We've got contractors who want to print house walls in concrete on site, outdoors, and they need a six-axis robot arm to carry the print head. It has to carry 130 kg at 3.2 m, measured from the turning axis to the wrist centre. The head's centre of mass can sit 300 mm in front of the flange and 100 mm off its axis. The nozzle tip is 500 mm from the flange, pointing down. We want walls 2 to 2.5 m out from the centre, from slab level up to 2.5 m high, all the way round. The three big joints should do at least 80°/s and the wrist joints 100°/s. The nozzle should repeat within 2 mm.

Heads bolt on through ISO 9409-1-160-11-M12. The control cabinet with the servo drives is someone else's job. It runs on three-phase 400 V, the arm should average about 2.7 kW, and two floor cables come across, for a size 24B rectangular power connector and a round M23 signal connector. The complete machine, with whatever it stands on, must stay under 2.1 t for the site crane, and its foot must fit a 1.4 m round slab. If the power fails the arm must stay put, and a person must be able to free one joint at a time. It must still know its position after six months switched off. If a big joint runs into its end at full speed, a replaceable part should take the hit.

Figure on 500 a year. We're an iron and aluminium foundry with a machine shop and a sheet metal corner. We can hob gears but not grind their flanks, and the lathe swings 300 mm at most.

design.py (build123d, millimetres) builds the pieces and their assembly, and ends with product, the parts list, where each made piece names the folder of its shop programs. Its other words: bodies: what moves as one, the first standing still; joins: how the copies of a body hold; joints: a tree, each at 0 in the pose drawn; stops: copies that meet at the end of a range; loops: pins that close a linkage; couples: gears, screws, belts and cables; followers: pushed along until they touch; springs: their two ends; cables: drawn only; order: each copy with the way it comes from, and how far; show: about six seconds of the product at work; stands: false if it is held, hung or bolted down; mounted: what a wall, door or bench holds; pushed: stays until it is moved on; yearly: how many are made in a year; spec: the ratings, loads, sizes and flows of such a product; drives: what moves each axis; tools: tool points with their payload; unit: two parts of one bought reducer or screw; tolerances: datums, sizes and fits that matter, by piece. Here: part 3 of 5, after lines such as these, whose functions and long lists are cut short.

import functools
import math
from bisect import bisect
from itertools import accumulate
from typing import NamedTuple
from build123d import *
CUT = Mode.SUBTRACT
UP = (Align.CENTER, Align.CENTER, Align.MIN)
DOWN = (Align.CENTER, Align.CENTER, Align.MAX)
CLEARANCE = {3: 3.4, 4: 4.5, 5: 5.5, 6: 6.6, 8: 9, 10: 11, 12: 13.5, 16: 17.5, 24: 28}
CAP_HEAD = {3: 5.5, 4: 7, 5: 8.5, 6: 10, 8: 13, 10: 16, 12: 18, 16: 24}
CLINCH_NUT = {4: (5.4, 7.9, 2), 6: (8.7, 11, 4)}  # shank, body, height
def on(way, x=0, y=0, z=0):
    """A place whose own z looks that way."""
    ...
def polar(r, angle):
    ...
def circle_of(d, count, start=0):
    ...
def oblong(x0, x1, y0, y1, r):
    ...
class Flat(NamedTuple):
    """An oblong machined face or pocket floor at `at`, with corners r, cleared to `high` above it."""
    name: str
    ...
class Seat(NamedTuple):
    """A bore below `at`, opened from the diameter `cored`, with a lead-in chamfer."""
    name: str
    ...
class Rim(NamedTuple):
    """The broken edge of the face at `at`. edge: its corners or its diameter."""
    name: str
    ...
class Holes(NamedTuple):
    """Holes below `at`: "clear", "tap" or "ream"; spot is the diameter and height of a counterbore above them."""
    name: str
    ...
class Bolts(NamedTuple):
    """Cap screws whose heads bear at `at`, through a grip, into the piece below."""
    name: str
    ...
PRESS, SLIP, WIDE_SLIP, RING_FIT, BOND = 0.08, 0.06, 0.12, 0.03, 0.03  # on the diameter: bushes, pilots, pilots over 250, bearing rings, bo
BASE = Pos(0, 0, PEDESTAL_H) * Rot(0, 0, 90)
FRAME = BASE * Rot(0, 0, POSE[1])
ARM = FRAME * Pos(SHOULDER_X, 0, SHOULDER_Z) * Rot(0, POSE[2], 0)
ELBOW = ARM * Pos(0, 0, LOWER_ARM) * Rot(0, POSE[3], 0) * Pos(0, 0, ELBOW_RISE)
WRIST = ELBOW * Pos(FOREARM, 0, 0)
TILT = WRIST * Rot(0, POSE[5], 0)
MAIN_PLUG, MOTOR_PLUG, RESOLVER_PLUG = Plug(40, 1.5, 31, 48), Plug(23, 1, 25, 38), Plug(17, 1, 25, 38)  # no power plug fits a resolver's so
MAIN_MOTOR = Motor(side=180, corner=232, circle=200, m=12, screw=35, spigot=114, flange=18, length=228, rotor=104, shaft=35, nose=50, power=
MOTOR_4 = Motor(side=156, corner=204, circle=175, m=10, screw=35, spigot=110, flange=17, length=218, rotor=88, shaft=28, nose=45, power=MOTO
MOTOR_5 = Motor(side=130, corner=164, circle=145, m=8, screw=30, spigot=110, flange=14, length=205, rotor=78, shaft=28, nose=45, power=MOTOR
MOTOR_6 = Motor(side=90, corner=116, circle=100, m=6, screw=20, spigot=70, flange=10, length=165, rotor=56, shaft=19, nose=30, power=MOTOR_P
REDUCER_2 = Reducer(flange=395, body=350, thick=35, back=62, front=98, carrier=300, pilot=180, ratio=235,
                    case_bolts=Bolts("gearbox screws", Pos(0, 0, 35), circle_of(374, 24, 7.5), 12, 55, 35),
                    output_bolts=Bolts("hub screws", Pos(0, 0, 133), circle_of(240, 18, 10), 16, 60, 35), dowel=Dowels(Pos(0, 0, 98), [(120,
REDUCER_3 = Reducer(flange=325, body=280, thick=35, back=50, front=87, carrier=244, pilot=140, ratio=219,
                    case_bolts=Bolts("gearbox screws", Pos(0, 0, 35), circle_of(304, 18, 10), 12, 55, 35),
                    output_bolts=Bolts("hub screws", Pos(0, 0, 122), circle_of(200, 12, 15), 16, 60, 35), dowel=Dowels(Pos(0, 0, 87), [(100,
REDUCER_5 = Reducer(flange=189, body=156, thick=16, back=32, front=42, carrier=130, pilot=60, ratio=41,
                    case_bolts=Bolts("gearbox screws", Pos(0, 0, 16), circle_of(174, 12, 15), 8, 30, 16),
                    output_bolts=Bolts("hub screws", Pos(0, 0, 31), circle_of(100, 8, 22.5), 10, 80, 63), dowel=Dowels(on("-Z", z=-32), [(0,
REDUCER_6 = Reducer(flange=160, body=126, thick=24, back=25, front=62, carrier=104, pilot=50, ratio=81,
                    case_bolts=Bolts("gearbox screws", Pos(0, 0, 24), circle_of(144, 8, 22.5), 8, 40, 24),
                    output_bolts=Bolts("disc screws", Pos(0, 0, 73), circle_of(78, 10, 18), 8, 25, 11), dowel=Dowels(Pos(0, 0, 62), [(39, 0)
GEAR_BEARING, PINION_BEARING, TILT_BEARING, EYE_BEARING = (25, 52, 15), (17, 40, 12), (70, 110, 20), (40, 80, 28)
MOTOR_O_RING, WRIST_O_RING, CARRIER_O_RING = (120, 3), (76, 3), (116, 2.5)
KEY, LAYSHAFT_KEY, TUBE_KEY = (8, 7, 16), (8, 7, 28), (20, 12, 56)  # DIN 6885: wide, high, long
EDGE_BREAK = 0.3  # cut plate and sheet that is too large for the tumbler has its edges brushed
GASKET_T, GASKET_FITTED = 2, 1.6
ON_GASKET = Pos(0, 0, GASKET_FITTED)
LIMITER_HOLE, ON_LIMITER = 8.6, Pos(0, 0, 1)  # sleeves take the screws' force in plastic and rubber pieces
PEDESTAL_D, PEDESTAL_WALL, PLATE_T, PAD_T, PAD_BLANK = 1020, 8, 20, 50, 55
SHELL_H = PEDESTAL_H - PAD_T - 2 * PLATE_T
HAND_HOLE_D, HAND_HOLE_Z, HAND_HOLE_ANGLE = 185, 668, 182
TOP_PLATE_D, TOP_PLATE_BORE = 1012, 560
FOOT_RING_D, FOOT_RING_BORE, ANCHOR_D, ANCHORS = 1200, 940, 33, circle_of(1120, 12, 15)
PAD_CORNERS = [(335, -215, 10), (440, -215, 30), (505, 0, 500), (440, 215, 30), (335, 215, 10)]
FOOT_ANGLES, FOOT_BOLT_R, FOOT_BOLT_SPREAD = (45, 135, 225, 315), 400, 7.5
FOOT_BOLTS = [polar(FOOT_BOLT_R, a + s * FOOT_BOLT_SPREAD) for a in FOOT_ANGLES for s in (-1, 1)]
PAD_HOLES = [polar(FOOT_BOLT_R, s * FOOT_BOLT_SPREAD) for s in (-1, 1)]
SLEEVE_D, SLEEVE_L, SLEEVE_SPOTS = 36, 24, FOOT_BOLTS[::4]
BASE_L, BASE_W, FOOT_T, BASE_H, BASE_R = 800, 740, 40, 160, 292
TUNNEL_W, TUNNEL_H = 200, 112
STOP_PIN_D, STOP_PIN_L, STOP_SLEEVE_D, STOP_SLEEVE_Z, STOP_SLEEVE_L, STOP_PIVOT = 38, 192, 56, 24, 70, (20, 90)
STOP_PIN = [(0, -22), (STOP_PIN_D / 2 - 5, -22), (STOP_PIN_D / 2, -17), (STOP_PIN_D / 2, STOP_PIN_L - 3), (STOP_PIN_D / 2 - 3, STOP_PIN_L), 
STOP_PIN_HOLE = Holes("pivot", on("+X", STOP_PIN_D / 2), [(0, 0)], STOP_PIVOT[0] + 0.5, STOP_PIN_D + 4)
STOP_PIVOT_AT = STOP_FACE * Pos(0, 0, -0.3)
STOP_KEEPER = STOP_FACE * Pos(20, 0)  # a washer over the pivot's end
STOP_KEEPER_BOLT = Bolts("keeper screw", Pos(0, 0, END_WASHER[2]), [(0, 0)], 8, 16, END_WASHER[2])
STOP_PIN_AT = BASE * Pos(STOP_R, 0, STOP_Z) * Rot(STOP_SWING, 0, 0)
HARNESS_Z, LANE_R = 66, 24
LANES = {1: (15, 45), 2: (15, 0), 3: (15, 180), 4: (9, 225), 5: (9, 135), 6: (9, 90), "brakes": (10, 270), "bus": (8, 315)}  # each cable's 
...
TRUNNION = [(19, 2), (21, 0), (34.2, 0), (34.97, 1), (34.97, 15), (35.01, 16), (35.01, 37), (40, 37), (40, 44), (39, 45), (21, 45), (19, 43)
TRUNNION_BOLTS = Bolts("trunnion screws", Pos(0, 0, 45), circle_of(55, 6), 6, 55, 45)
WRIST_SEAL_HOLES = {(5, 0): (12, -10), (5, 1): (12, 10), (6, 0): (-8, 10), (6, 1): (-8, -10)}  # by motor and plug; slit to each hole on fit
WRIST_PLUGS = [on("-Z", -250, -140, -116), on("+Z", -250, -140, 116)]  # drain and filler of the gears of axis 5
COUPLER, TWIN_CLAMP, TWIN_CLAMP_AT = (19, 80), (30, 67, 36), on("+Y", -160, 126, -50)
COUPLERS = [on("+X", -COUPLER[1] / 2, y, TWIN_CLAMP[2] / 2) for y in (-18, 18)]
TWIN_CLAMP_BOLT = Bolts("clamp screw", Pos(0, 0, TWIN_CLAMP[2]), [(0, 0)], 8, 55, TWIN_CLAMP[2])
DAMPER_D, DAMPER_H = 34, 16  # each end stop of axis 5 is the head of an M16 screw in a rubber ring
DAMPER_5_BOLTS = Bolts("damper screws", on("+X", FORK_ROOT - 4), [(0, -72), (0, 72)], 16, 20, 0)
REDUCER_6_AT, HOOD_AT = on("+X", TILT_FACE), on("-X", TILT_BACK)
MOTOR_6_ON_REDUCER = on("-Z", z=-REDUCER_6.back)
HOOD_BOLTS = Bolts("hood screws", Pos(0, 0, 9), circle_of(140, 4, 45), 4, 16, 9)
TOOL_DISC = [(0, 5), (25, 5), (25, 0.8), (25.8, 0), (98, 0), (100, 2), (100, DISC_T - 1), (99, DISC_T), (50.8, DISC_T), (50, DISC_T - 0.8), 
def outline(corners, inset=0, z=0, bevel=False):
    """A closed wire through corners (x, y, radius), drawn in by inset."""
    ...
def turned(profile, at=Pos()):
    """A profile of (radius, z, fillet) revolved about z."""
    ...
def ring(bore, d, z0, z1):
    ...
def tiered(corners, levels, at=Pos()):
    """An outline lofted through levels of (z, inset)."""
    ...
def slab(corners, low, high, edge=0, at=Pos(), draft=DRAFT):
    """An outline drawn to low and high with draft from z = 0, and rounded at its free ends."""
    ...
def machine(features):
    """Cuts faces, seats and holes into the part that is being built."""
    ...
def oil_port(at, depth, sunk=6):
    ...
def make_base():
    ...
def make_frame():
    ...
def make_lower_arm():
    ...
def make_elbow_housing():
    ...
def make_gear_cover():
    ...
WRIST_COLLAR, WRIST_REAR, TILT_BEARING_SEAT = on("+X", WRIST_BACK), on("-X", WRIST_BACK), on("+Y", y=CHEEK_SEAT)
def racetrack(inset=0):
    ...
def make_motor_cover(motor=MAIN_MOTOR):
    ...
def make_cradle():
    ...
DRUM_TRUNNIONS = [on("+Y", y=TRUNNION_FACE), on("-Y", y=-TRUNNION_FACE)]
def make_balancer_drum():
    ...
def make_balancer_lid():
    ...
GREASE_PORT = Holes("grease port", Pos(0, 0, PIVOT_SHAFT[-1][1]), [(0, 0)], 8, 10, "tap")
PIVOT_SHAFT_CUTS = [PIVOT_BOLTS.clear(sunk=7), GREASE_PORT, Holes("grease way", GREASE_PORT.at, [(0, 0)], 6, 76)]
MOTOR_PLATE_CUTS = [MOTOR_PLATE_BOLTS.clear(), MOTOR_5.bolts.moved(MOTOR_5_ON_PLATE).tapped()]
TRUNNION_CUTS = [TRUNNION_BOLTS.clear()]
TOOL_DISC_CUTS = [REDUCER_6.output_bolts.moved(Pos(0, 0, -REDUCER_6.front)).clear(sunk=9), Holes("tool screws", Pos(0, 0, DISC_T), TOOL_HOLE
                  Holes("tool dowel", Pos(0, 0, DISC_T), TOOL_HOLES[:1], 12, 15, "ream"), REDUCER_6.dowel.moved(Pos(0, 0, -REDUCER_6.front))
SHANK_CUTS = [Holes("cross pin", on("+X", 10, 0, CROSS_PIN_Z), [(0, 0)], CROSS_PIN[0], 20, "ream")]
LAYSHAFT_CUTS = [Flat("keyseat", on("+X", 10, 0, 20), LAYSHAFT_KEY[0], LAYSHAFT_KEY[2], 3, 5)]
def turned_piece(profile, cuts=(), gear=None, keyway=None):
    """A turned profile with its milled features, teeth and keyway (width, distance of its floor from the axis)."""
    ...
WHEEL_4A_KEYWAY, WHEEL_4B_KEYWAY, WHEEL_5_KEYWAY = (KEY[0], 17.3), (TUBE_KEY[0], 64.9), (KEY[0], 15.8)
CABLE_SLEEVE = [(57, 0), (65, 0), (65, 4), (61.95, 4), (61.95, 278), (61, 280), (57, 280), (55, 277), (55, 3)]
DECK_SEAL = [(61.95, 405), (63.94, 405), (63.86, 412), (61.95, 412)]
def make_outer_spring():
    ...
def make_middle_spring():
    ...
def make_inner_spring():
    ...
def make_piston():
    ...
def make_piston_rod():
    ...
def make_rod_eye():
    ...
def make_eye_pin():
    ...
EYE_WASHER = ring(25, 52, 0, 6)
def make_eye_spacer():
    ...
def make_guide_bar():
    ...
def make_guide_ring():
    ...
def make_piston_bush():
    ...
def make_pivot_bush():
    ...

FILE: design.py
def make_pivot_shaft():
    return turned_piece(PIVOT_SHAFT, PIVOT_SHAFT_CUTS)


GUIDE_SLEEVE = [(13, 0), (17, 0), (17.96, 2), (17.96, SLEEVE_L - 2), (17, SLEEVE_L), (13, SLEEVE_L)]


def make_guide_sleeve():
    return turned_piece(GUIDE_SLEEVE)


def make_cable_sleeve():
    return turned_piece(CABLE_SLEEVE)


def make_stop_pin():
    return turned_piece(STOP_PIN, [STOP_PIN_HOLE])


def make_guide_eye():
    return turned_piece(GUIDE_EYE)


def make_pinion_4():
    return turned_piece(PINION_4_BLANK, SHANK_CUTS, PINION_4)


def make_first_wheel_4():
    return turned_piece(WHEEL_4A_BLANK, gear=WHEEL_4A, keyway=WHEEL_4A_KEYWAY)


def make_layshaft():
    return turned_piece(LAYSHAFT_BLANK, LAYSHAFT_CUTS, PINION_4B)


def make_main_wheel_4():
    return turned_piece(WHEEL_4B_BLANK, gear=WHEEL_4B, keyway=WHEEL_4B_KEYWAY)


def make_pinion_5():
    return turned_piece(PINION_5_BLANK, SHANK_CUTS, PINION_5)


def make_idler_5():
    return turned_piece(IDLER_5_BLANK, gear=IDLER_5)


def make_wheel_5():
    return turned_piece(WHEEL_5_BLANK, gear=WHEEL_5, keyway=WHEEL_5_KEYWAY)


def make_idler_axle():
    return turned_piece(IDLER_AXLE)


def make_motor_plate():
    return turned_piece(MOTOR_PLATE, MOTOR_PLATE_CUTS)


def make_trunnion():
    return turned_piece(TRUNNION, TRUNNION_CUTS)


def make_tool_flange():
    return turned_piece(TOOL_DISC, TOOL_DISC_CUTS)


# ---- Plate and sheet
def plate(edge, thickness, *holes):
    """A flat piece: a diameter or corners for its edge, and for each kind of hole its diameter and places."""
    with BuildPart() as piece:
        with BuildSketch():
            add(Face(outline(edge) if isinstance(edge, list) else Wire.make_circle(edge / 2)))
            for d, points in holes:
                with Locations(*points):
                    Circle(d / 2, mode=CUT)
        extrude(amount=thickness)
    return piece.part


def brushed(blank):
    """A flat piece with the edges of both its faces broken."""
    with BuildPart() as piece:
        add(blank)
        chamfer(piece.faces().filter_by(Plane.XY).edges(), EDGE_BREAK)
    return piece.part


def centred(w, h, r):
    return oblong(-w / 2, w / 2, -h / 2, h / 2, r)


def screw_holes(bolts):
    return CLEARANCE[bolts.m], [(place.position.X, place.position.Y) for place in bolts.places()]


def hand_hole():
    """A round hole of the flat as it lies in the rolled shell, with both its edges broken."""
    outer, inner = PEDESTAL_D / 2, PEDESTAL_D / 2 - PEDESTAL_WALL
    levels = [(inner - 1, EDGE_BREAK + 1), (inner + EDGE_BREAK, 0), (outer - EDGE_BREAK, 0), (outer + 1, EDGE_BREAK + 1)]
    loops = [[(*polar(r, math.degrees(2 * u / (outer + inner))), HAND_HOLE_Z - PLATE_T + v) for u, v in circle_of(HAND_HOLE_D + 2 * flare, 36)] for r, flare in levels]
    ends = [[(x, y, z) for _, y, z in loop] for x, loop in ((inner - 20, loops[0]), (outer + 10, loops[-1]))]
    return Solid.make_loft([Wire([Edge.make_spline(loop, periodic=True, parameters=list(range(37)))]) for loop in (ends[0], *loops, ends[1])], ruled=True)


def make_pedestal_shell():
    with BuildPart() as shell:
        with BuildSketch(Plane.XY.rotated((0, 0, 180))):
            Circle(PEDESTAL_D / 2)
            Circle(PEDESTAL_D / 2 - PEDESTAL_WALL, mode=CUT)
        extrude(amount=SHELL_H)
        chamfer(shell.faces().sort_by(Axis.Z)[-1].outer_wire().edges(), EDGE_BREAK)
        add(hand_hole(), mode=CUT)
    return shell.part


def pedestal_foot_blank():
    return plate(FOOT_RING_D, PLATE_T, (FOOT_RING_BORE, [(0, 0)]), (ANCHOR_D, ANCHORS))


def make_pedestal_foot():
    return brushed(pedestal_foot_blank())


def pedestal_top_blank():
    return plate(TOP_PLATE_D, PLATE_T, (TOP_PLATE_BORE, [(0, 0)]), (30, FOOT_BOLTS))


def make_pedestal_top():
    return brushed(pedestal_top_blank())


# The four pads are faced, and their seats bored, in one set-up of the welded pedestal.
PAD_CUTS = [Holes("foot bolts", Pos(0, 0, PAD_BLANK), PAD_HOLES, CLEARANCE[24], PAD_BLANK + 1), Flat("mounting face", Pos(FOOT_BOLT_R + 12, 0, PAD_T), 190, 470, 25, PAD_BLANK - PAD_T),
            Seat("guide sleeve", Pos(*PAD_HOLES[0], PAD_T), SLEEVE_D, SLEEVE_L / 2, CLEARANCE[24]), Rim("mounting face", Pos(0, 0, PAD_T), PAD_CORNERS, 1)]


def make_pedestal_pad():
    with BuildPart() as pad:
        add(plate(PAD_CORNERS, PAD_T))
        machine(PAD_CUTS)
    return pad.part


def bent_strip(path, thickness=SHEET):
    """The section of a sheet whose outside runs anticlockwise along path, with square bends."""
    points = [Vector(*p) for p in path]
    inward = [Vector(0, 0, 1).cross((b - a).normalized()) * thickness for a, b in zip(points, points[1:])]
    inside = [p + sum(inward[max(k - 1, 0):k + 1], Vector()) for k, p in enumerate(points)]
    bends = lambda run, r: [(p.X, p.Y, r) if 0 < k < len(run) - 1 else (p.X, p.Y) for k, p in enumerate(run)]
    return Face(outline(bends(points, BEND_R + thickness) + bends(inside, BEND_R)[::-1]))


HOUSING_BOLTS = [PANEL_BOLTS.moved(at) for at in PANELS]


def make_connector_housing():
    half = BOX_W / 2
    with BuildPart() as housing:
        with BuildSketch(Plane.XY.offset(BOX_Z0)):
            add(bent_strip([(BOX_FRONT, half), (BOX_REAR, half), (BOX_REAR, -half), (BOX_FRONT, -half)]))
        extrude(amount=BOX_Z1 - BOX_Z0)
        cut_faces = housing.faces().filter_by(Plane.XY) + housing.faces().group_by(Axis.X)[-1]
        chamfer([edge for edge in cut_faces.edges() if all(v.X < BOX_REAR + 1 or abs(v.Y) > half - 1 for v in edge.vertices())], EDGE_BREAK)
        with BuildSketch(*[Plane(at) for at in PANELS]):
            RectangleRounded(PANEL_WINDOW, PANEL_WINDOW, 8)
        extrude(amount=-FOAM_FITTED - SHEET, mode=CUT)
        machine([bolts.clinched() for bolts in HOUSING_BOLTS])
    return housing.part


def make_connector_floor():
    with BuildPart() as floor:
        with BuildSketch(Plane.XZ):
            add(bent_strip([(BOX_REAR + SHEET, BOX_Z0), (BOX_FRONT, BOX_Z0), (BOX_FRONT, BOX_Z1)]))
        extrude(amount=BOX_W / 2 - SHEET, both=True)
        fillet(floor.edges().filter_by(Axis.Z).group_by(Axis.X)[0], BEND_R)
        with BuildSketch(Plane(BOX_INLET)):
            Circle(BOX_INLET_D / 2)
        extrude(amount=-SHEET, mode=CUT)
        machine([BOX_BOLTS.clear(), EARTH_BOLT.clear(), BOX_WEEP])
    return floor.part


def window_frame(edge, thickness, bolts, window):
    """A flat piece with screw holes round an oblong window (wide, high, corner)."""
    with BuildPart() as piece:
        add(plate(edge, thickness, *[screw_holes(bolts)] if bolts else []))
        with BuildSketch():
            RectangleRounded(*window)
        extrude(amount=thickness, mode=CUT)
    return piece.part


RIM_WINDOW = (RIM_L - 2 * RIM_W, RIM_B - 2 * RIM_W, 10)
RIM_CUTS = [LID_BOLTS.moved(Pos(0, 0, RIM_T)).tapped(through=RIM_T)]


def make_connector_rim():
    with BuildPart() as rim:
        add(window_frame(centred(RIM_L, RIM_B, BEND_R), RIM_T, None, RIM_WINDOW))
        machine(RIM_CUTS)
    return rim.part


def make_lid_gasket():
    return window_frame(centred(BOX_L, BOX_W, 6), FOAM_T, LID_BOLTS, RIM_WINDOW)


def make_panel_gasket():
    return window_frame(centred(PANEL, PANEL, 6), FOAM_T, PANEL_BOLTS, (PANEL_WINDOW, PANEL_WINDOW, 8))


def make_inlet_seal():
    # Slit to each hole on fitting, and bonded shut round the cables
    return plate(INLET_SEAL_D, INLET_SEAL_T, *[(d, [polar(LANE_R, -angle)]) for d, angle in LANES.values()])


def make_rating_plate():
    return plate(centred(*RATING_PLATE[:2], 4), RATING_PLATE[2])


def connector_lid_blank():
    return plate(oblong(-BOX_L / 2 - LID_EAVES, BOX_L / 2, -BOX_W / 2 - SHEET, BOX_W / 2 + SHEET, 4), SHEET, screw_holes(LID_BOLTS))


def make_connector_lid():
    return brushed(connector_lid_blank())


def make_blank_panel():
    return plate(centred(PANEL, PANEL, 6), SHEET, screw_holes(PANEL_BOLTS))


SOCKET_BOLTS = [POWER_BOLTS.moved(POWER_INLET), SIGNAL_BOLTS.moved(SIGNAL_INLET)]


def make_connector_panel():
    with BuildPart() as panel:
        add(make_blank_panel())
        with Locations(POWER_INLET):
            Box(*POWER_CUTOUT, 2 * SHEET + 2, mode=CUT)
        with Locations(SIGNAL_INLET):
            Hole(SIGNAL_CUTOUT / 2)
        machine([EARTH_STUD, *[bolts.clinched() for bolts in SOCKET_BOLTS]])
    return panel.part


def make_service_cover():
    return plate(centred(*SERVICE_COVER, 14), SHEET, screw_holes(SERVICE_HOLES), (8, BUTTONS), (SHORT_POST_D, BOARD_HOLES))


def make_service_gasket():
    return window_frame(centred(*SERVICE_COVER, 14), GASKET_T, SERVICE_HOLES, (*SERVICE_OPENING, 10))


def make_motor_gasket(motor=MAIN_MOTOR):
    return plate(stator_outline(motor), GASKET_T, screw_holes(motor.cover_bolts), (motor.side - 46, [(0, 0)]))


def make_motor_4_gasket():
    return make_motor_gasket(MOTOR_4)


def make_wrist_gasket():
    with BuildPart() as gasket:
        add(plate(racetrack(), GASKET_T, (GASKET_STOP[1] - 0.3, WRIST_COVER_BOLTS.points)))
        extrude(Face(outline(racetrack(WRIST_COVER_R - WRIST_POCKET_R))), GASKET_T, dir=(0, 0, 1), mode=CUT)
    return gasket.part


def make_hood_gasket():
    return plate(152, GASKET_T, screw_holes(HOOD_BOLTS), (124, [(0, 0)]))


def make_wrist_cable_seal():
    return plate(COLLAR_PILOT - 0.4, GASKET_T, *[(7.2 if plug else 9.2, [place]) for (_, plug), place in WRIST_SEAL_HOLES.items()])


def make_cable_wall():
    return plate(CABLE_WALL, CABLE_WALL_T, *CABLE_WALL_HOLES)


def hub_cover_blank():
    return plate(HUB_COVER_D, SHEET, screw_holes(HUB_COVER_BOLTS), screw_holes(ARM_CLAMP_BOLTS.moved(ARM_CLAMP)), (HUB_COVER_BORE, [(0, 0)]))


def make_hub_cover():
    return brushed(hub_cover_blank())


def make_balancer_cap():
    return plate(DRUM_CAP_D, SHEET, screw_holes(DRUM_CAP_BOLTS))


def make_brake_release_board():
    return plate(centred(*BOARD[:2], 3), BOARD[2], (3.2, BOARD_HOLES))


def make_measurement_board():
    with BuildPart() as board:
        add(make_brake_release_board())
        with BuildSketch():
            with Locations((0, -BOARD[1] / 2)):
                RectangleRounded(BRAKE_NOTCH[0], 2 * BRAKE_NOTCH[1], 3)
        extrude(amount=BOARD[2], mode=CUT)
    return board.part


# ---- Moulded pieces
def guide_mouth():
    return tiered(oblong(80, 150, -GUIDE_MOUTH / 2, GUIDE_MOUTH / 2, 12), [(-1, 0), (64, 2), (74, 10)], Rot(0, 0, 15))


def make_cable_guide():
    with BuildPart() as guide:
        add(turned(GUIDE_SKIN))
        add([turned(GUIDE_ROOM), guide_mouth(), turned(ring(0, 110, GUIDE_H - 5, GUIDE_H + 1))], mode=CUT)
        machine([GUIDE_BOLTS.clear()._replace(d=LIMITER_HOLE)])
    return guide.part


def hatch_skin():
    w, h, high = HATCH_SIZE
    with BuildPart() as skin:
        add(slab(centred(w, h, w / 2 - 2), 0, 3))
        add(slab(centred(w - 14, h - 42, w / 2 - 9), 0, high, 5, draft=8))
    return skin.part


def make_hatch_cover():
    w, h, high = HATCH_SIZE
    with BuildPart() as cover:
        add(hatch_skin())
        add(slab(centred(w - 20, h - 48, w / 2 - 12), 0, high - 3, 2, draft=8), mode=CUT)
        machine([HATCH_BOLTS.clear()._replace(d=LIMITER_HOLE)])
    return cover.part


def keypad_skin():
    w, h, high = KEYPAD
    with BuildPart() as skin:
        add(slab(centred(w, h, w / 2 - 2), 0, 5, 2, draft=5))
        add([turned([(0, 4), (11, 4), (9, high, 2), (0, high)], Pos(*p)) for p in BUTTONS])
    return skin.part


def make_brake_keypad():
    with BuildPart() as pad:
        add(keypad_skin())
        add([turned([(0, 0), (8.5, 0), (7.5, 7, 1), (0, 7)], Pos(*p)) for p in BUTTONS], mode=CUT)
        add([turned([(0, PLUNGER_TIP), (2.5, PLUNGER_TIP), (3, 7), (0, 7)], Pos(*p)) for p in BUTTONS])
    return pad.part


def guard_skin():
    w, h, high = GUARD
    with BuildPart() as skin:
        add(slab(centred(w, h, w / 2 - 2), 0, SHEET))
        add(slab(centred(w - 2, h - 36, w / 2 - 3), 0, high, 5, draft=3))
    return skin.part


def make_button_guard():
    w, h, high = GUARD
    with BuildPart() as guard:
        add(guard_skin())
        add(slab(centred(w - 8, h - 42, w / 2 - 6), 0, high - 3, 2, draft=3), mode=CUT)
        machine([Holes("finger holes", Pos(0, 0, high), BUTTONS, FINGER_HOLE, 4), Holes("sleeves", Pos(0, 0, SHEET), GUARD_BOLTS.points, LIMITER_HOLE, SHEET)])
    return guard.part


def make_damper():
    return turned_piece([(12.05, 0), (DAMPER_D / 2, 0), (DAMPER_D / 2 - 0.3, DAMPER_H, 2), (12.2, DAMPER_H)])


def make_stop_sleeve():
    return turned_piece([(STOP_PIN_D / 2 + 0.03, 0), (STOP_SLEEVE_D / 2, 0), (STOP_SLEEVE_D / 2, STOP_SLEEVE_L, 2), (STOP_PIN_D / 2 + 0.03, STOP_SLEEVE_L)])

def buffer_cuts(stop):
    return [Holes("buffer screws", Pos(0, 0, BUFFER_FLOOR), BUFFER_BOLTS.points, LIMITER_HOLE, BUFFER_FLOOR + 1, spot=(BUFFER_WELL, stop.buffer[2] - BUFFER_FLOOR))]


def make_buffer(stop=STOPS[3]):
    w, h, high = stop.buffer
    with BuildPart() as buffer:
        with BuildSketch():
            RectangleRounded(w, h, BUFFER_CORNER)
        extrude(amount=high)
        machine(buffer_cuts(stop))
    return buffer.part


def make_shoulder_buffer():
    return make_buffer(STOPS[2])


# ---- Bought units, to their catalogue sizes
def stator_outline(motor):
    flats, diagonal = motor.side - 8, motor.circle - CAP_HEAD[motor.m] - 5
    a, b = flats / 2, diagonal / math.sqrt(2) - flats / 2
    return [(a, -b), (a, b), (b, a), (-b, a), (-a, b), (-a, -b), (-b, -a), (b, -a)]


def motor_stations(motor):
    """Where the winding, the brake and the resolver begin and end."""
    return [(round(a * motor.length), round(b * motor.length)) for a, b in ((0.14, 0.6), (0.68, 0.84), (0.86, 0.96))]


def o_ring_groove(size, at=Pos()):
    """A groove in a joint face, which squeezes the cord by a fifth."""
    bore, cord = size
    return turned(ring(bore + 0.2, bore + 2 * cord + 2.2, 0, 0.8 * cord), at)


def make_stator(motor):
    winding, brake, resolver = motor_stations(motor)
    r, room, end = motor.shaft / 2 + 0.03, motor.rotor / 2 + 1, motor.length if motor.cover else resolver[1] + 2
    with BuildPart() as stator:
        with BuildSketch():
            Rectangle(motor.side, motor.side)
            Circle(motor.corner / 2, mode=Mode.INTERSECT)
        extrude(amount=motor.flange)
        with BuildSketch():
            Polygon(*stator_outline(motor))
        extrude(amount=motor.length)
        with BuildSketch(Plane.XY.offset(0.2 * motor.length)):
            with Locations(*stator_outline(motor)):
                Circle(motor.side / 36)
        extrude(amount=0.62 * motor.length, mode=CUT)
        add(turned([(0, -5), (motor.spigot / 2 - 1, -5), ((motor.spigot - SLIP) / 2, -4), ((motor.spigot - SLIP) / 2, 0), (0, 0)]))
        add([turned(ring(0, plug.thread, 0, 12), at) for plug, at in zip(motor.plugs, motor.sockets)])
        add(turned([(0, -6), (r, -6), (r, winding[0] - 0.2), (room, winding[0] - 0.2), (room, winding[1] + 0.2), (r, winding[1] + 0.2), (r, brake[0]), (room, brake[0]), (room, end), (0, end)]), mode=CUT)
        add(o_ring_groove(WRIST_O_RING if motor is MOTOR_6 else MOTOR_O_RING), mode=CUT)
        machine([motor.bolts.clear(), *([motor.cover_bolts.moved(Pos(0, 0, motor.length)).tapped()] if motor.cover else [])])
    return stator.part


def make_rotor(motor, socket=False):
    winding, brake, resolver = motor_stations(motor)
    with BuildPart() as rotor:
        add(turned(ring(0, motor.shaft, -motor.nose, resolver[1])))
        add(turned(ring(0, motor.rotor, *winding)))
        if socket:
            add([turned(ring(0, 18, -motor.nose, 31 - motor.nose)), turned(ring(0, CROSS_PIN[0], -20, 20), on("+X", z=-motor.nose - CROSS_PIN_Z))], mode=CUT)
        else:
            add(shaft_flat(motor), mode=CUT)
    return rotor.part


def shaft_flat(motor):
    return Solid.make_box(10, 40, motor.nose - 10, Plane((0.4 * motor.shaft, -20, -motor.nose)))


def make_brake(motor):
    return turned_piece(ring(motor.shaft + 0.2, motor.rotor + 2, *motor_stations(motor)[1]))


def make_resolver(motor):
    (_, z0), (z1, z2), r = *motor_stations(motor)[1:], motor.shaft / 2
    return turned_piece([(r + 0.3, z0), (r + 17, z0), (r + 17, z1), (r + 13, z1), (r + 13, z2), (r + 0.3, z2)])


def make_input_gear(motor, reach, d, journal=None):
    """The reducer's input shaft, which sits on the motor's nose. A journal (diameter, reach) ends in a long lead-in."""
    hub = motor.shaft / 2 + 6
    shank = [(journal[0] / 2, -motor.nose - 14), (journal[0] / 2, -journal[1]), (d / 2, -journal[1] - 4)] if journal else [(d / 2, -motor.nose - 14)]
    with BuildPart() as nose:
        add(turned(ring(0, motor.shaft + BOND, -motor.nose, 0)))
        add(shaft_flat(motor), mode=CUT)
    with BuildPart() as gear:
        add(turned([(0, -10), (hub, -10), (hub, -motor.nose - 8), *shank, (d / 2, -reach), (0, -reach)]))
        add(nose.part, mode=CUT)
    return gear.part


def carrier_profile(reducer, z0, z1, play):
    r = reducer.carrier / 2 + play
    return [(r, z0), (r, -12 - play), (r + 6, -12 - play), (r + 6, 28 + play), (r, 28 + play), (r, z1)]


def make_reducer_case(reducer):
    r, z0, z1 = (reducer.body - (WIDE_SLIP if reducer.body > 250 else SLIP)) / 2, -reducer.back + (6 if reducer is REDUCER_5 else 0), reducer.front - 10
    with BuildPart() as case:
        add(turned([(0, z0), (r - 1, z0), (r, z0 + 1), (r, 0), (reducer.flange / 2, 0), (reducer.flange / 2, reducer.thick), (r, reducer.thick), (r, z1), (0, z1)]))
        floor = z0 + (11 if reducer is REDUCER_6 else 0)
        add(turned([(0, floor), *carrier_profile(reducer, floor, z1, 0.04), (0, z1)]), mode=CUT)
        machine([reducer.case_bolts.clear()])
        if reducer is REDUCER_6:
            machine([Seat("motor spigot", MOTOR_6_ON_REDUCER, MOTOR_6.spigot, 12), MOTOR_6.bolts.moved(MOTOR_6_ON_REDUCER).tapped()._replace(kind="clear", depth=11)])
    return case.part


def make_reducer_carrier(reducer, bore):
    rear, pilot = -13 if reducer is REDUCER_6 else 2 - reducer.back, (reducer.pilot - SLIP) / 2
    with BuildPart() as carrier:
        add(turned([(0, 40), (bore / 2, 40), (bore / 2, rear), *carrier_profile(reducer, rear, reducer.front, 0), (pilot, reducer.front), (pilot, reducer.front + 3.5), (pilot - 1, reducer.front + 4.5), (0, reducer.front + 4.5)]))
        machine([reducer.output_bolts.tapped(), reducer.dowel.slot()])
    return carrier.part


def make_carrier_5():
    face, pilot = -REDUCER_5.back, (REDUCER_5.pilot - SLIP) / 2
    with BuildPart() as carrier:
        add(turned([(0, face - 4), (pilot - 1, face - 4), (pilot, face - 3), (pilot, face), *carrier_profile(REDUCER_5, face, REDUCER_5.front, 0), (16.04, REDUCER_5.front), (16.04, 10.1), (20.1, 10.1), (20.1, -10.1), (0, -10.1)]))
        add(o_ring_groove(CARRIER_O_RING, Pos(0, 0, face)), mode=CUT)
        machine([REDUCER_5.output_bolts.clear(sunk=12), REDUCER_5.dowel.slot()])
    return carrier.part


INPUT_5_KEY = on("+X", 8.5, 0, 55)


def make_input_shaft_5():
    return turned_piece([(0, -10), (20, -10), (20, 10), (16, 10), (16, 46), (12.49, 46), (12.49, 63.5), (0, 63.5)], [WHEEL_BOLT.tapped(), Flat("keyseat", INPUT_5_KEY, KEY[0], KEY[2], 3, 5)])


def make_case_1():
    with BuildPart() as case:
        add(turned(CASE_1))
        add(turned(ring(0, CARRIER_1_D + 20.2, 199.9, 260.1)), mode=CUT)
        with BuildSketch(Plane(CASE_1_BOLTS.at)):
            with PolarLocations(276, len(CASE_1_BOLTS.points), 10):
                RectangleRounded(58, 54, 16)
        extrude(amount=45, mode=CUT)
        machine([CASE_1_BOLTS.clear()])
    return case.part


def make_carrier_1():
    with BuildPart() as carrier:
        add(turned(ring(CABLE_WAY_D + 1, CARRIER_1_D - WIDE_SLIP, CARRIER_1_Z, FRAME_Z)))
        add(turned(ring(CARRIER_1_D - 10, CARRIER_1_D + 20.1, 200, 260)))
        machine([CARRIER_1_BOLTS.clear(sunk=8), CARRIER_1_DOWEL.slot(), oil_port(DRAIN_1, 16), Holes("input gear", Pos(0, 0, FRAME_Z), [PINION_1_SPOT], 34, 42),
                 Holes("oil inlet", Pos(0, 0, FRAME_Z), OIL_WAY_1, OIL_WAY_1_D, 42)])
    return carrier.part


def make_bearing_ring(size, outer):
    bore, d, width = size
    race, play = bore / 2 + 0.16 * (d - bore), 0.03 * outer
    track = [(race + play, 0), (race + play, 0.3 * width - play), (race + 2 + play, 0.3 * width - play), (race + 2 + play, 0.7 * width + play), (race + play, 0.7 * width + play), (race + play, width)]
    return turned_piece([*track, *([(d / 2, width, 1), (d / 2, 0, 1)] if outer else [(bore / 2, width, 1), (bore / 2, 0, 1)])])


def make_needle_bearing():
    r0, r1, width = NEEDLE_BEARING[0] / 2, NEEDLE_BEARING[1] / 2, NEEDLE_BEARING[2]
    return turned_piece([(r0 + 1, 0), (r1, 0, 0.5), (r1, width, 0.5), (r0 + 1, width), (r0 + 1, width - 3), (r0 + 0.02, width - 3), (r0 + 0.02, 3), (r0 + 1, 3)])


def make_shaft_seal(size):
    r0, r1, width = size[0] / 2, size[1] / 2, size[2]
    return turned_piece([(r1 - 3, 0), (r1, 0), (r1, width), (r0 + 1, width), (r0, 4), (r0 + 1, 2), (r0 + 4, 2), (r0 + 4, width - 3), (r1 - 3, width - 3)])


def make_rod_wiper():
    r0, r1, width = ROD_WIPER[0] / 2, ROD_WIPER[1] / 2, ROD_WIPER[2]
    return turned_piece([(r0 + 1, 0), (r1, 0), (r1, width), (r0 + 2.5, width), (r0 + 0.8, width + 3), (r0 - 0.3, width + 3), (r0 + 1, width - 2)])


def make_o_ring(size):
    with BuildPart() as piece:
        Torus((size[0] + size[1]) / 2, size[1] / 2)
    return piece.part


def make_key(size):
    with BuildPart() as key:
        with BuildSketch():
            SlotOverall(size[2], size[0], rotation=90)
        extrude(amount=size[1])
    return key.part


@functools.cache
def make_cap_screw(m, length):
    head = CAP_HEAD[m] / 2
    with BuildPart() as screw:
        add(turned([(0, -length), (m / 2 - 0.5, -length), (m / 2, 0.5 - length), (m / 2, 0), (head, 0), (head, 0.9 * m), (head - 0.09 * m, m), (0, m)]))
        with BuildSketch(Plane.XY.offset(m)):
            RegularPolygon(0.41 * m, 6, major_radius=False)
        extrude(amount=-0.55 * m, mode=CUT)
    return screw.part


def make_pull_dowel(d, length, m):
    r = d / 2
    return turned_piece([(0, -length), (r - 1, -length), (r, 3 - length), (r, -1), (r - 1, 0), (m / 2, 0), (m / 2, -18), (0, -18)])


def make_set_screw():
    with BuildPart() as screw:
        add(turned([(0, -8), (3.4, -8), (4, -7.4), (4, 0), (0, 0)]))
        with BuildSketch():
            RegularPolygon(2, 6, major_radius=False)
        extrude(amount=-3.1, mode=CUT)
    return screw.part


def make_hexagon(flats, high, bore=0, shank=None, deep=None):
    """A bolt, nut or spacer post: a hexagon on z = 0, with a bore from above or a shank (diameter, length) below."""
    with BuildPart() as piece:
        with BuildSketch():
            RegularPolygon(flats / 2, 6, major_radius=False)
        extrude(amount=high)
        if shank:
            Cylinder(shank[0] / 2, shank[1], align=DOWN)
        if bore:
            with Locations((0, 0, high)):
                Hole(bore / 2, deep)
    return piece.part


def make_limiter(length):
    return turned_piece([(3.2, -length - 1), (4, -length - 1), (4, -1), (6.5, -1), (6.5, 0), (3.2, 0)])


def make_clinch_nut(m):
    shank, d, high = CLINCH_NUT[m]
    return turned_piece([(m / 2, -0.9), (shank / 2, -0.9), (shank / 2, 0), (d / 2, 0), (d / 2, high), (m / 2, high)])


def make_short_post():
    # Its hexagon head is pressed flush into the sheet, which flows into a groove under it
    return turned_piece([(0, -SHEET), (SHORT_POST_D / 2, -SHEET), (SHORT_POST_D / 2, SHORT_POST), (1.5, SHORT_POST), (1.5, SHORT_POST - 6), (0, SHORT_POST - 6)])


def make_earth_lug(m):
    with BuildPart() as lug:
        with BuildSketch():
            Circle(7.5)
            Rectangle(16, 6, align=(Align.MAX, Align.CENTER))
            Circle(m / 2 + 0.2, mode=CUT)
        extrude(amount=-1)
        add(turned(ring(0, 6.6, -10, 0), EARTH_BARREL))
    return lug.part


def make_oil_plug():
    with BuildPart() as plug:
        add(turned([(0, -12), (8, -12), (8, 0), (12, 0), (12, 5, 1), (0, 5)]))
        with BuildSketch(Plane.XY.offset(5)):
            RegularPolygon(4, 6, major_radius=False)
        extrude(amount=-7, mode=CUT)
    return plug.part


def make_eye_bolt(m, length, outside, inside, collar):
    with BuildPart() as bolt:
        add(turned([(0, -length), (m / 2, -length), (m / 2, 0), (collar / 2, 0), (collar / 2, 0.3 * m), (0.3 * collar, 0.7 * m), (0, 0.7 * m)]))
        with Locations(on("+X", z=outside / 2 + 1)):
            Torus((outside + inside) / 4, (outside - inside) / 4)
    return bolt.part


def make_locknut():
    bore, d, high = LOCKNUT
    with BuildPart() as nut:
        add(turned([(bore / 2, 0), (d / 2 - 5, 0), (d / 2, 4), (d / 2, high), (bore / 2, high)]))
        with PolarLocations(d / 2, 4):
            Box(10, 12, high, align=UP, mode=CUT)
    return nut.part


def make_port_plug(d=ARM_PORT_D):
    r = d / 2
    ribs = [p for z in (-10, -7, -4) for p in ((r - 1.5, z), (r + 0.02, z + 1), (r + 0.02, z + 2), (r - 1.5, z + 2))]  # as they lie bent in the hole
    return turned_piece([(0, 0), (r - 3, 0), (r - 3, -10), *ribs, (r - 1.5, 0), (r + 5, 0), (r + 4, 3), (0, 4)])


def make_grommet():
    # Drawn without its slit
    r = HUB_COVER_BORE / 2
    return turned_piece([(GROMMET_BORE / 2, 0), (r - 6, 0), (r - 6, -4, 3), (r + 6, -4), (r + 6, 0), (r, 0), (r, SHEET), (r + 6, SHEET), (r + 6, SHEET + 4), (r - 6, SHEET + 4, 3), (r - 6, SHEET), (GROMMET_BORE / 2, SHEET)])


def make_cable_clamp(holes, foot, bore, rise):
    # Two rubber-lined halves that the screws draw onto the harness, drawn as one
    with BuildPart() as clamp:
        add(plate(centred(2 * holes[1][1][0] + 16, 22, 5), foot, holes))
        with Locations(on("-Y", z=rise)):
            Cylinder(bore / 2 + 5, 22)
            Cylinder(bore / 2, 22, mode=CUT)
        Box(16, 22, rise - bore / 2 - 1, align=UP)
    return clamp.part


def make_motor_plug(size):
    r = size.thread / 2
    with BuildPart() as plug:
        add(turned([(0, 12), (r, 12), (r, 1), (r + 2.5, 1), (r + 2.5, 14), (r + 0.5, 15), (r + 0.5, size.rise + r + 0.5, r / 2), (0, size.rise + r + 0.5)]))
        add(turned([(0, 0), (0.8 * r, 0), (0.8 * r, size.tail - 3), (0.8 * r - 2, size.tail), (0, size.tail)], on("+X", z=size.rise)))
    return plug.part


def make_coupler():
    r, length = COUPLER[0] / 2, COUPLER[1]
    return turned_piece([(0, 0), (r - 3, 0), (r, 8), (r, length - 8), (r - 3, length), (0, length)])


def make_twin_clamp():
    # Its two halves are drawn as one
    with BuildPart() as clamp:
        add(plate(centred(*TWIN_CLAMP[:2], 3), TWIN_CLAMP[2], screw_holes(TWIN_CLAMP_BOLT)))
        add([turned(ring(0, COUPLER[0], 0, COUPLER[1]), at) for at in COUPLERS], mode=CUT)
    return clamp.part


def make_power_socket():
    with BuildPart() as socket:
        add(plate(centred(44, 140, 4), 5, screw_holes(POWER_BOLTS)))
        Box(40, 112, 28, align=UP)
        Box(POWER_CUTOUT[0] - 1, POWER_CUTOUT[1] - 1, 14, align=DOWN)
    return socket.part


def make_power_plug():
    with BuildPart() as plug:
        add(slab(centred(44, 112, 8), 0, 76, 5, Pos(0, 0, 28)))
        add(turned([(0, 100), (20, 100), (20, 122), (15, 130), (0, 130)]))
    return plug.part


def make_signal_socket():
    with BuildPart() as socket:
        add(plate(centred(38, 38, 4), 5, screw_holes(SIGNAL_BOLTS)))
        add(turned([(0, -14), (10.5, -14), (10.5, 1), (11.5, 1), (11.5, 22), (0, 22)]))
    return socket.part


def make_signal_plug():
    return turned_piece([(0, 22), (11.5, 22), (11.5, 11), (17, 11), (17, 36), (15, 38), (15, 80), (9, 98), (0, 98)])


BATTERY_BOLTS = Bolts("battery screws", Pos(0, 0, 2), BOARD_HOLES[4:], 3, 6, 2)


def make_battery():
    with BuildPart() as pack:
        add(plate(centred(BOARD[0], 14, 3), 2, screw_holes(BATTERY_BOLTS)))
        with BuildSketch():
            with Locations((0, BATTERY_Y)):
                RectangleRounded(*BATTERY[:2], 3)
        extrude(amount=BATTERY[2])
    return pack.part


# ---- Where the pieces sit
PEDESTAL_TOP = BASE * Pos(0, 0, -PAD_T - PLATE_T)
GEARBOX = {1: BASE, 2: FRAME * SHOULDER, 3: ELBOW * ELBOW_SEAT, 5: WRIST * REDUCER_5_AT, 6: TILT * REDUCER_6_AT}
CARRIER = {1: FRAME, 2: ARM * LOWER_HUB, 3: ARM * UPPER_HUB, 5: TILT * REDUCER_5_AT, 6: GEARBOX[6]}
MOTORS = {1: MAIN_MOTOR, 2: MAIN_MOTOR, 3: MAIN_MOTOR, 4: MOTOR_4, 5: MOTOR_5, 6: MOTOR_6}
MOTOR_AT = {1: FRAME * MOTOR_1_AT * Rot(0, 0, -90), 2: FRAME * MOTOR_2_AT, 3: ELBOW * MOTOR_3_AT, 4: ELBOW * MOTOR_4_AT, 5: WRIST * MOTOR_PLATE_AT * MOTOR_5_ON_PLATE, 6: GEARBOX[6] * MOTOR_6_ON_REDUCER}
MOTOR_ON = {1: "frame", 2: "frame", 3: "elbow", 4: "elbow", 5: "forearm", 6: "tilt housing"}
PLUG_TURN = {1: 0, 2: 0, 3: 180, 4: 180, 5: 0, 6: 0}
PLUGS = {k: [MOTOR_AT[k] * at * Rot(0, 0, PLUG_TURN[k]) for at in motor.sockets] for k, motor in MOTORS.items()}
COVER_AT = {k: MOTOR_AT[k] * Pos(0, 0, MOTORS[k].length) for k in (1, 2, 3, 4)}
TUBE, LAYSHAFT, MAIN_WHEEL = ELBOW * on("+X"), ELBOW * on("-X", BEARING_X, LAY_Y, LAY_Z), ELBOW * on("-X", BEARING_X)
EYE_BEARING_AT = on("+Y", y=-EYE_BEARING[2] / 2)
BRAKE_BOARD = FRAME * SERVICE * Pos(0, 0, -SHORT_POST - BOARD[2])
MEASUREMENT_BOARD = BRAKE_BOARD * on("-Z", z=-LONG_POST)
BATTERY_AT = MEASUREMENT_BOARD * Pos(0, 0, BOARD[2] + LONG_POST)
BOARD_BOLTS = Bolts("board screws", Pos(0, 0, BOARD[2]), BOARD_HOLES[:4], 3, 6, BOARD[2])
CLAMPS = [FRAME * DECK_CLAMP, *[ELBOW * at for at in ELBOW_CLAMPS]]
BUFFERS = [ARM * at for stop in STOPS.values() for at in stop.buffers()]
INLET_PANEL = BASE * PANELS[2]
SET_SCREWS = [DRUM * Pos(0, 0, ROD_Z) * EYE_SET_SCREW.at * Pos(0, 0, 0.47), DRUM * Pos(0, 0, PISTON_Z) * PISTON_SET_SCREW.at * Pos(0, 0, -9), *[FRAME * CRADLE_AT * at * GREASE_PORT.at for at in EARS]]
OIL_PLUGS = [*[("frame", FRAME * at) for at in (DRAIN_1, DRAIN_2, *FRAME_PLUGS)], *[("elbow", ELBOW * at) for at in ELBOW_PLUGS], *[("elbow", ELBOW * GEAR_COVER_AT * at) for at in GEAR_COVER_PLUGS],
             *[("forearm", WRIST * at) for at in WRIST_PLUGS]]


def meshed(at, gear, mate_at, mate):
    """Turns a gear about its axis until its teeth stand in the gaps of its mate."""
    toward = lambda a, b: math.degrees(math.atan2((p := (a.inverse() * b).position).Y, p.X))
    turn = toward(at, mate_at) + (toward(mate_at, at) * mate.teeth + 180) / gear.teeth
    return at * Rot(0, 0, turn % (360 / gear.teeth))


LAYSHAFT = meshed(LAYSHAFT, PINION_4B, MAIN_WHEEL, WHEEL_4B)
WHEEL_5_AT = WRIST * on("-Y", y=GEARS_5_Y)
IDLER_5_AT = meshed(WRIST * on("-Y", IDLER_X, GEARS_5_Y), IDLER_5, WHEEL_5_AT, WHEEL_5)
PINION_AT = {4: meshed(MOTOR_AT[4] * on("-Z", z=-MOTOR_4.nose), PINION_4, LAYSHAFT, WHEEL_4A), 5: meshed(MOTOR_AT[5] * on("-Z", z=-MOTOR_5.nose), PINION_5, IDLER_5_AT, IDLER_5)}

# Each set of cap screws, with the body that it rides on.
SCREWS = {
    "connector housing": ("base", BOX_BOLTS.moved(BASE)),
    "earth": ("base", EARTH_BOLT.moved(BASE * Pos(-EARTH_WASHER[2], 0))), "base clamp": ("base", BASE_CLAMP_BOLTS.moved(BASE * BASE_CLAMP)),
    "lid": ("base", LID_BOLTS.moved(BASE * BOX_TOP)), "stop keeper": ("base", STOP_KEEPER_BOLT.moved(BASE * STOP_KEEPER)),
    **{f"panel {k}": ("base", PANEL_BOLTS.moved(BASE * at)) for k, at in enumerate(PANELS, 1)},
    **{f"socket {k}": ("base", bolts.moved(INLET_PANEL)) for k, bolts in enumerate(SOCKET_BOLTS, 1)},
    "case 1": ("base", CASE_1_BOLTS.moved(BASE)), "carrier 1": ("frame", CARRIER_1_BOLTS.moved(FRAME)),
    "case 2": ("frame", REDUCER_2.case_bolts.moved(GEARBOX[2])), "carrier 2": ("lower arm", REDUCER_2.output_bolts.moved(CARRIER[2])),
    "case 3": ("elbow", REDUCER_3.case_bolts.moved(GEARBOX[3])), "carrier 3": ("lower arm", REDUCER_3.output_bolts.moved(CARRIER[3])),
    "case 5": ("forearm", REDUCER_5.case_bolts.moved(GEARBOX[5])), "carrier 5": ("tilt housing", REDUCER_5.output_bolts.moved(CARRIER[5])),
    "case 6": ("tilt housing", REDUCER_6.case_bolts.moved(GEARBOX[6])), "carrier 6": ("tool flange", REDUCER_6.output_bolts.moved(CARRIER[6])),
    **{f"motor {k}": (MOTOR_ON[k], motor.bolts.moved(MOTOR_AT[k])) for k, motor in MOTORS.items()},
    **{f"motor cover {k}": (MOTOR_ON[k], MOTORS[k].cover_bolts.moved(at * ON_GASKET)) for k, at in COVER_AT.items()},
    "service cover": ("frame", SERVICE_BOLTS.moved(FRAME * SERVICE)), "button guard": ("frame", GUARD_BOLTS.moved(FRAME * SERVICE)),
    "board": ("frame", BOARD_BOLTS.moved(MEASUREMENT_BOARD)), "battery": ("frame", BATTERY_BOLTS.moved(BATTERY_AT)),
    **{f"buffer {k}": ("lower arm", BUFFER_BOLTS.moved(at)) for k, at in enumerate(BUFFERS, 1)}, "dampers 5": ("forearm", DAMPER_5_BOLTS.moved(WRIST)),
    **{f"clamp {k}": (link, CLAMP_BOLTS.moved(at)) for k, (link, at) in enumerate(zip(("frame", "elbow", "elbow"), CLAMPS), 1)},
    "cradle": ("frame", CRADLE_BOLTS.moved(FRAME * CRADLE_AT)),
    **{f"pivot {k}": ("frame", PIVOT_BOLTS.moved(FRAME * CRADLE_AT * at)) for k, at in enumerate(EARS, 1)},
    "balancer lid": ("balancer", DRUM_BOLTS.moved(DRUM * DRUM_LID_AT)), "balancer cap": ("balancer", DRUM_CAP_BOLTS.moved(DRUM * DRUM_LID_AT)),
    **{f"hub cover {k}": ("lower arm", HUB_COVER_BOLTS.moved(ARM * at)) for k, at in enumerate(HUB_COVERS, 1)},
    **{f"arm clamp {k}": ("lower arm", ARM_CLAMP_BOLTS.moved(ARM * at * ARM_CLAMP)) for k, at in enumerate(HUB_COVERS, 1)},
    "gear cover": ("elbow", GEAR_COVER_BOLTS.moved(ELBOW * GEAR_COVER_AT)), "cable guide": ("elbow", GUIDE_BOLTS.moved(ELBOW * GUIDE_AT * ON_LIMITER)),
    "hatch": ("forearm", HATCH_BOLTS.moved(TUBE * HATCH * ON_LIMITER)),
    "extender": ("forearm", COLLAR_BOLTS.moved(TUBE * Pos(0, 0, TUBE_END))), "wrist": ("forearm", WRIST_BOLTS.moved(WRIST * WRIST_COLLAR)),
    **{f"wrist cover {k}": ("forearm", WRIST_COVER_BOLTS.moved(WRIST * at * ON_GASKET)) for k, at in enumerate(WRIST_COVERS, 1)},
    "motor plate": ("forearm", MOTOR_PLATE_BOLTS.moved(WRIST * MOTOR_PLATE_AT)), "idler": ("forearm", IDLER_BOLT.moved(WRIST * IDLER_AT)), "wheel 5": ("input 5", WHEEL_BOLT.moved(GEARBOX[5])),
    "twin clamp": ("forearm", TWIN_CLAMP_BOLT.moved(WRIST * TWIN_CLAMP_AT)), "trunnion": ("tilt housing", TRUNNION_BOLTS.moved(TILT * TRUNNION_AT)), "hood": ("tilt housing", HOOD_BOLTS.moved(TILT * HOOD_AT * ON_GASKET))}
DOWELS = {
    "carrier 1": ("frame", CARRIER_1_DOWEL.moved(FRAME)), "carrier 2": ("lower arm", REDUCER_2.dowel.moved(CARRIER[2])), "carrier 3": ("lower arm", REDUCER_3.dowel.moved(CARRIER[3])),
    "carrier 5": ("tilt housing", REDUCER_5.dowel.moved(CARRIER[5])), "carrier 6": ("tool flange", REDUCER_6.dowel.moved(CARRIER[6])),
    "cradle": ("frame", CRADLE_DOWELS.moved(FRAME * CRADLE_AT)), "gear cover": ("elbow", GEAR_COVER_DOWELS.moved(ELBOW * GEAR_COVER_AT)),
    "extender": ("forearm", COLLAR_DOWEL.moved(TUBE * Pos(0, 0, TUBE_END))), "wrist": ("forearm", COLLAR_DOWEL.moved(WRIST * WRIST_COLLAR))}


def screws(m, length):
    return [place * make_cap_screw(m, length) for _, bolts in SCREWS.values() if (bolts.m, bolts.length) == (m, length) for place in bolts.places()]


def copies(piece, places):
    return [place * piece for place in places]

def behind_sheet(at, sets):
    """Where the nuts of these sets of screws sit."""
    return [at * place * on("-Z", z=-bolts.grip - SHEET) for bolts in sets for place in bolts.places()]


if __name__ == "__main__":
    main_motors = [MOTOR_AT[k] for k in (1, 2, 3)]
    layshaft_bearings = [LAYSHAFT * Pos(0, 0, z) for z in (-GEAR_BEARING[2], BEARING_X - GEAR_FACE_X)]
    assembly = Compound(children=[
        Pos() * make_pedestal_foot(),  # Pedestal foot-1
        Pos(0, 0, PLATE_T) * Rot(0, 0, HAND_HOLE_ANGLE) * make_pedestal_shell(),  # Pedestal shell-1
        PEDESTAL_TOP * make_pedestal_top(),  # Pedestal top-1
        *copies(make_pedestal_pad(), [BASE * Pos(0, 0, -PAD_T) * Rot(0, 0, a) for a in FOOT_ANGLES]),  # Pedestal pad
        *copies(make_guide_sleeve(), [BASE * Pos(*p, -SLEEVE_L / 2) for p in SLEEVE_SPOTS]),  # Guide sleeve
        BASE * make_base(),  # Base-1
        *copies(turned_piece(ring(25, 44, 0, 4)), [BASE * Pos(*p, FOOT_T) for p in FOOT_BOLTS]),  # Foot washer
        *copies(make_hexagon(36, 15, shank=(24, 140)), [BASE * Pos(*p, FOOT_T + 4) for p in FOOT_BOLTS]),  # Foot bolt
        *copies(make_hexagon(36, 21.5, 24), [PEDESTAL_TOP * Pos(*p, -21.5) for p in FOOT_BOLTS]),  # Foot nut
        BASE * BASE_EYE.at * Pos(*BASE_EYE.points[0]) * Rot(0, 0, 150) * make_eye_bolt(20, 30, 72, 40, 40),  # Base lifting eye-1
        STOP_PIN_AT * make_stop_pin(),  # Stop pin-1
        STOP_PIN_AT * Pos(0, 0, STOP_SLEEVE_Z) * make_stop_sleeve(),  # Stop sleeve-1
        BASE * STOP_PIVOT_AT * make_pull_dowel(*STOP_PIVOT, 10),  # Stop pivot-1
        BASE * make_connector_floor(),  # Connector floor-1
        BASE * make_connector_housing(),  # Connector housing-1
        *copies(make_clinch_nut(6), behind_sheet(BASE, HOUSING_BOLTS)),  # Clinch nut M6
        *copies(make_clinch_nut(4), behind_sheet(INLET_PANEL, SOCKET_BOLTS)),  # Clinch nut M4
        BASE * EARTH_BOLT.at * make_earth_lug(8),  # Earth lug-1
        BASE * EARTH_BOLT.at * turned_piece(ring(*EARTH_WASHER[:2], 0, EARTH_WASHER[2])),  # Earth washer-1
        INLET_PANEL * PANEL_LUG * Pos(0, 0, -SHEET - 1) * turned_piece([(0, 0), (3, 0), (3, 11.4), (2.4, 12), (0, 12)]),  # Earth stud-1
        INLET_PANEL * PANEL_LUG * make_earth_lug(6),  # Panel earth lug-1
        INLET_PANEL * PANEL_LUG * turned_piece(ring(6.4, 11, 0, 0.7)),  # Panel earth washer-1
        INLET_PANEL * PANEL_LUG * Pos(0, 0, 0.7) * make_hexagon(10, 5.2, 6),  # Earth nut-1
        BASE * BASE_CLAMP * make_cable_clamp(screw_holes(BASE_CLAMP_BOLTS), BASE_CLAMP_BOLTS.grip, BASE_CLAMP_BORE, TUNNEL_H - HARNESS_Z),  # Base cable clamp-1
        BASE * BOX_TOP * Pos(0, 0, -RIM_T) * make_connector_rim(),  # Connector rim-1
        BASE * BOX_TOP * make_lid_gasket(),  # Lid gasket-1
        BASE * BOX_TOP * Pos(0, 0, FOAM_FITTED) * make_connector_lid(),  # Connector lid-1
        BASE * BOX_INLET * make_inlet_seal(),  # Inlet seal-1
        BASE * RATING_PLATE_AT * make_rating_plate(),  # Rating plate-1
        *copies(make_panel_gasket(), [BASE * at * Pos(0, 0, -FOAM_FITTED) for at in PANELS]),  # Panel gasket
        *copies(make_blank_panel(), [BASE * at for at in PANELS[:2]]),  # Blank panel
        INLET_PANEL * make_connector_panel(),  # Connector panel-1
        INLET_PANEL * POWER_INLET * make_power_socket(),  # Power socket-1
        INLET_PANEL * POWER_INLET * make_power_plug(),  # Power plug-1
        INLET_PANEL * SIGNAL_INLET * make_signal_socket(),  # Signal socket-1
        INLET_PANEL * SIGNAL_INLET * make_signal_plug(),  # Signal plug-1
        BASE * make_case_1(),  # Gearbox 1 case-1
        FRAME * make_carrier_1(),  # Gearbox 1 carrier-1
        MOTOR_AT[1] * make_input_gear(MAIN_MOTOR, 170, 32, (NEEDLE_BEARING[0], MOTOR_1_AT.position.Z - NEEDLE_BEARING_Z)),  # Gearbox 1 input gear-1
        FRAME * Pos(*PINION_1_SPOT, NEEDLE_BEARING_Z) * make_needle_bearing(),  # Needle bearing-1
        FRAME * make_frame(),  # Frame-1
        FRAME * Pos(0, 0, CARRIER_1_Z - 4) * make_cable_sleeve(),  # Cable sleeve-1
        FRAME * turned_piece(DECK_SEAL),  # Deck sealant-1
        *copies(make_stator(MAIN_MOTOR), main_motors),  # Main motor stator
        *copies(make_rotor(MAIN_MOTOR), main_motors),  # Main motor rotor
        *copies(make_brake(MAIN_MOTOR), main_motors),  # Main motor brake
        *copies(make_resolver(MAIN_MOTOR), main_motors),  # Main motor resolver
        *copies(make_motor_gasket(), [COVER_AT[k] for k in (1, 2, 3)]),  # Motor gasket
        *copies(make_motor_cover(), [COVER_AT[k] * ON_GASKET for k in (1, 2, 3)]),  # Motor cover
        *copies(make_o_ring(MOTOR_O_RING), [MOTOR_AT[k] * Pos(0, 0, 1.2) for k in (1, 2, 3, 4, 5)]),  # Motor O-ring
        *copies(make_motor_plug(MAIN_PLUG), [PLUGS[k][0] for k in (1, 2, 3)]),  # Main motor plug
        *copies(make_motor_plug(MOTOR_PLUG), [PLUGS[k][0] for k in (4, 5, 6)]),  # Motor plug
        *copies(make_motor_plug(RESOLVER_PLUG), [at for _, at in PLUGS.values()]),  # Resolver plug
        FRAME * CABLE_WALL_AT * make_cable_wall(),  # Cable wall-1
        FRAME * GASKET_SEAT * make_service_gasket(),  # Service gasket-1
        FRAME * SERVICE * make_service_cover(),  # Service cover-1
        FRAME * SERVICE * Pos(0, 0, SHEET) * make_brake_keypad(),  # Brake keypad-1
        FRAME * SERVICE * Pos(0, 0, SHEET) * make_button_guard(),  # Button guard-1
        BRAKE_BOARD * make_brake_release_board(),  # Brake release board-1
        MEASUREMENT_BOARD * make_measurement_board(),  # Measurement board-1
        *copies(make_short_post(), [FRAME * SERVICE * on("-Z", *p) for p in BOARD_HOLES]),  # Short post
        *copies(make_hexagon(5.5, LONG_POST, 3, (3, 6), 8), [*[BRAKE_BOARD * on("-Z", *p) for p in BOARD_HOLES], *[MEASUREMENT_BOARD * Pos(*p, BOARD[2]) for p in BOARD_HOLES[4:]]]),  # Long post
        BATTERY_AT * make_battery(),  # Backup battery-1
        GEARBOX[2] * make_reducer_case(REDUCER_2),  # Gearbox 2 case-1
        CARRIER[2] * make_reducer_carrier(REDUCER_2, 38),  # Gearbox 2 carrier-1
        MOTOR_AT[2] * make_input_gear(MAIN_MOTOR, 160, 36),  # Gearbox 2 input gear-1
        ARM * make_lower_arm(),  # Lower arm-1
        *copies(make_hub_cover(), [ARM * at for at in HUB_COVERS]),  # Hub cover
        *copies(make_grommet(), [ARM * at for at in HUB_COVERS]),  # Grommet
        *copies(make_cable_clamp((ARM_CLAMP_BOLTS.m, ARM_CLAMP_BOLTS.points), ARM_CLAMP_FOOT, CLAMP_BORE, ARM_PARTING - ARM_COVER_Y), [ARM * at * ARM_CLAMP for at in HUB_COVERS]),  # Arm cable clamp
        *copies(make_port_plug(), [ARM * at for at in ARM_PORTS]),  # Port cap
        FRAME * CRADLE_AT * make_cradle(),  # Cradle-1
        *copies(make_pivot_shaft(), [FRAME * CRADLE_AT * at for at in EARS]),  # Pivot shaft
        DRUM * make_balancer_drum(),  # Balancer drum-1
        *copies(make_pivot_bush(), [DRUM * at * Pos(0, 0, -PIVOT_BUSH[2]) for at in DRUM_TRUNNIONS]),  # Pivot bush
        DRUM * Pos(0, 0, DRUM_NOSE) * on("-Z") * make_guide_ring(),  # Guide ring-1
        DRUM * Pos(0, 0, DRUM_NOSE + GUIDE_FLANGE - ROD_WIPER[2]) * make_rod_wiper(),  # Rod wiper-1
        DRUM * DRUM_LID_AT * make_balancer_lid(),  # Balancer lid-1
        DRUM * DRUM_LID_AT * Pos(0, 0, DRUM_LID_T) * make_balancer_cap(),  # Balancer cap-1
        DRUM * Pos(0, 0, DRUM_REAR) * make_guide_bar(),  # Guide bar-1
        DRUM * Pos(0, 0, PISTON_Z) * make_piston(),  # Piston-1
        DRUM * on("-Z", z=PISTON_Z + PISTON_BUSH[2]) * make_piston_bush(),  # Piston bush-1
        DRUM * Pos(0, 0, ROD_Z) * make_piston_rod(),  # Piston rod-1
        DRUM * Pos(0, 0, PISTON_Z + SPRING_SEATS["Outer"]) * make_outer_spring(),  # Outer spring-1
        DRUM * Pos(0, 0, PISTON_Z + SPRING_SEATS["Middle"]) * make_middle_spring(),  # Middle spring-1
        DRUM * Pos(0, 0, PISTON_Z + SPRING_SEATS["Inner"]) * make_inner_spring(),  # Inner spring-1
        ROD_EYE_AT * make_rod_eye(),  # Rod eye-1
        *copies(make_set_screw(), SET_SCREWS),  # Set screw
        ROD_EYE_AT * EYE_BEARING_AT * make_bearing_ring(EYE_BEARING, True),  # Eye bearing outer ring-1
        ROD_EYE_AT * EYE_BEARING_AT * make_bearing_ring(EYE_BEARING, False),  # Eye bearing inner ring-1
        ARM * EYE_PIN_AT * make_eye_pin(),  # Eye pin-1
        ARM * on("+Y", EYE_X, EAR_INSIDE, EYE_Z) * make_eye_spacer(),  # Eye spacer-1
        ARM * EYE_PIN_AT * Pos(0, 0, EYE_GRIP) * turned_piece(EYE_WASHER),  # Eye washer-1
        ARM * EYE_PIN_AT * Pos(0, 0, EYE_GRIP + 6) * make_hexagon(36, 21.5, 24),  # Eye nut-1
        GEARBOX[3] * make_reducer_case(REDUCER_3),  # Gearbox 3 case-1
        CARRIER[3] * make_reducer_carrier(REDUCER_3, 49),  # Gearbox 3 carrier-1
        MOTOR_AT[3] * make_input_gear(MAIN_MOTOR, 108, 46),  # Gearbox 3 input gear-1
        ELBOW * make_elbow_housing(),  # Elbow housing-1
        ELBOW * GEAR_COVER_AT * make_gear_cover(),  # Gear cover-1
        ELBOW * GUIDE_AT * make_cable_guide(),  # Cable guide-1
        ELBOW * GUIDE_AT * Pos(0, 0, GUIDE_H) * make_guide_eye(),  # Guide eye-1
        ELBOW * GUIDE_AT * Pos(0, 0, GUIDE_H + 8) * make_port_plug(2 * GUIDE_EYE[0][0]),  # Guide cap-1
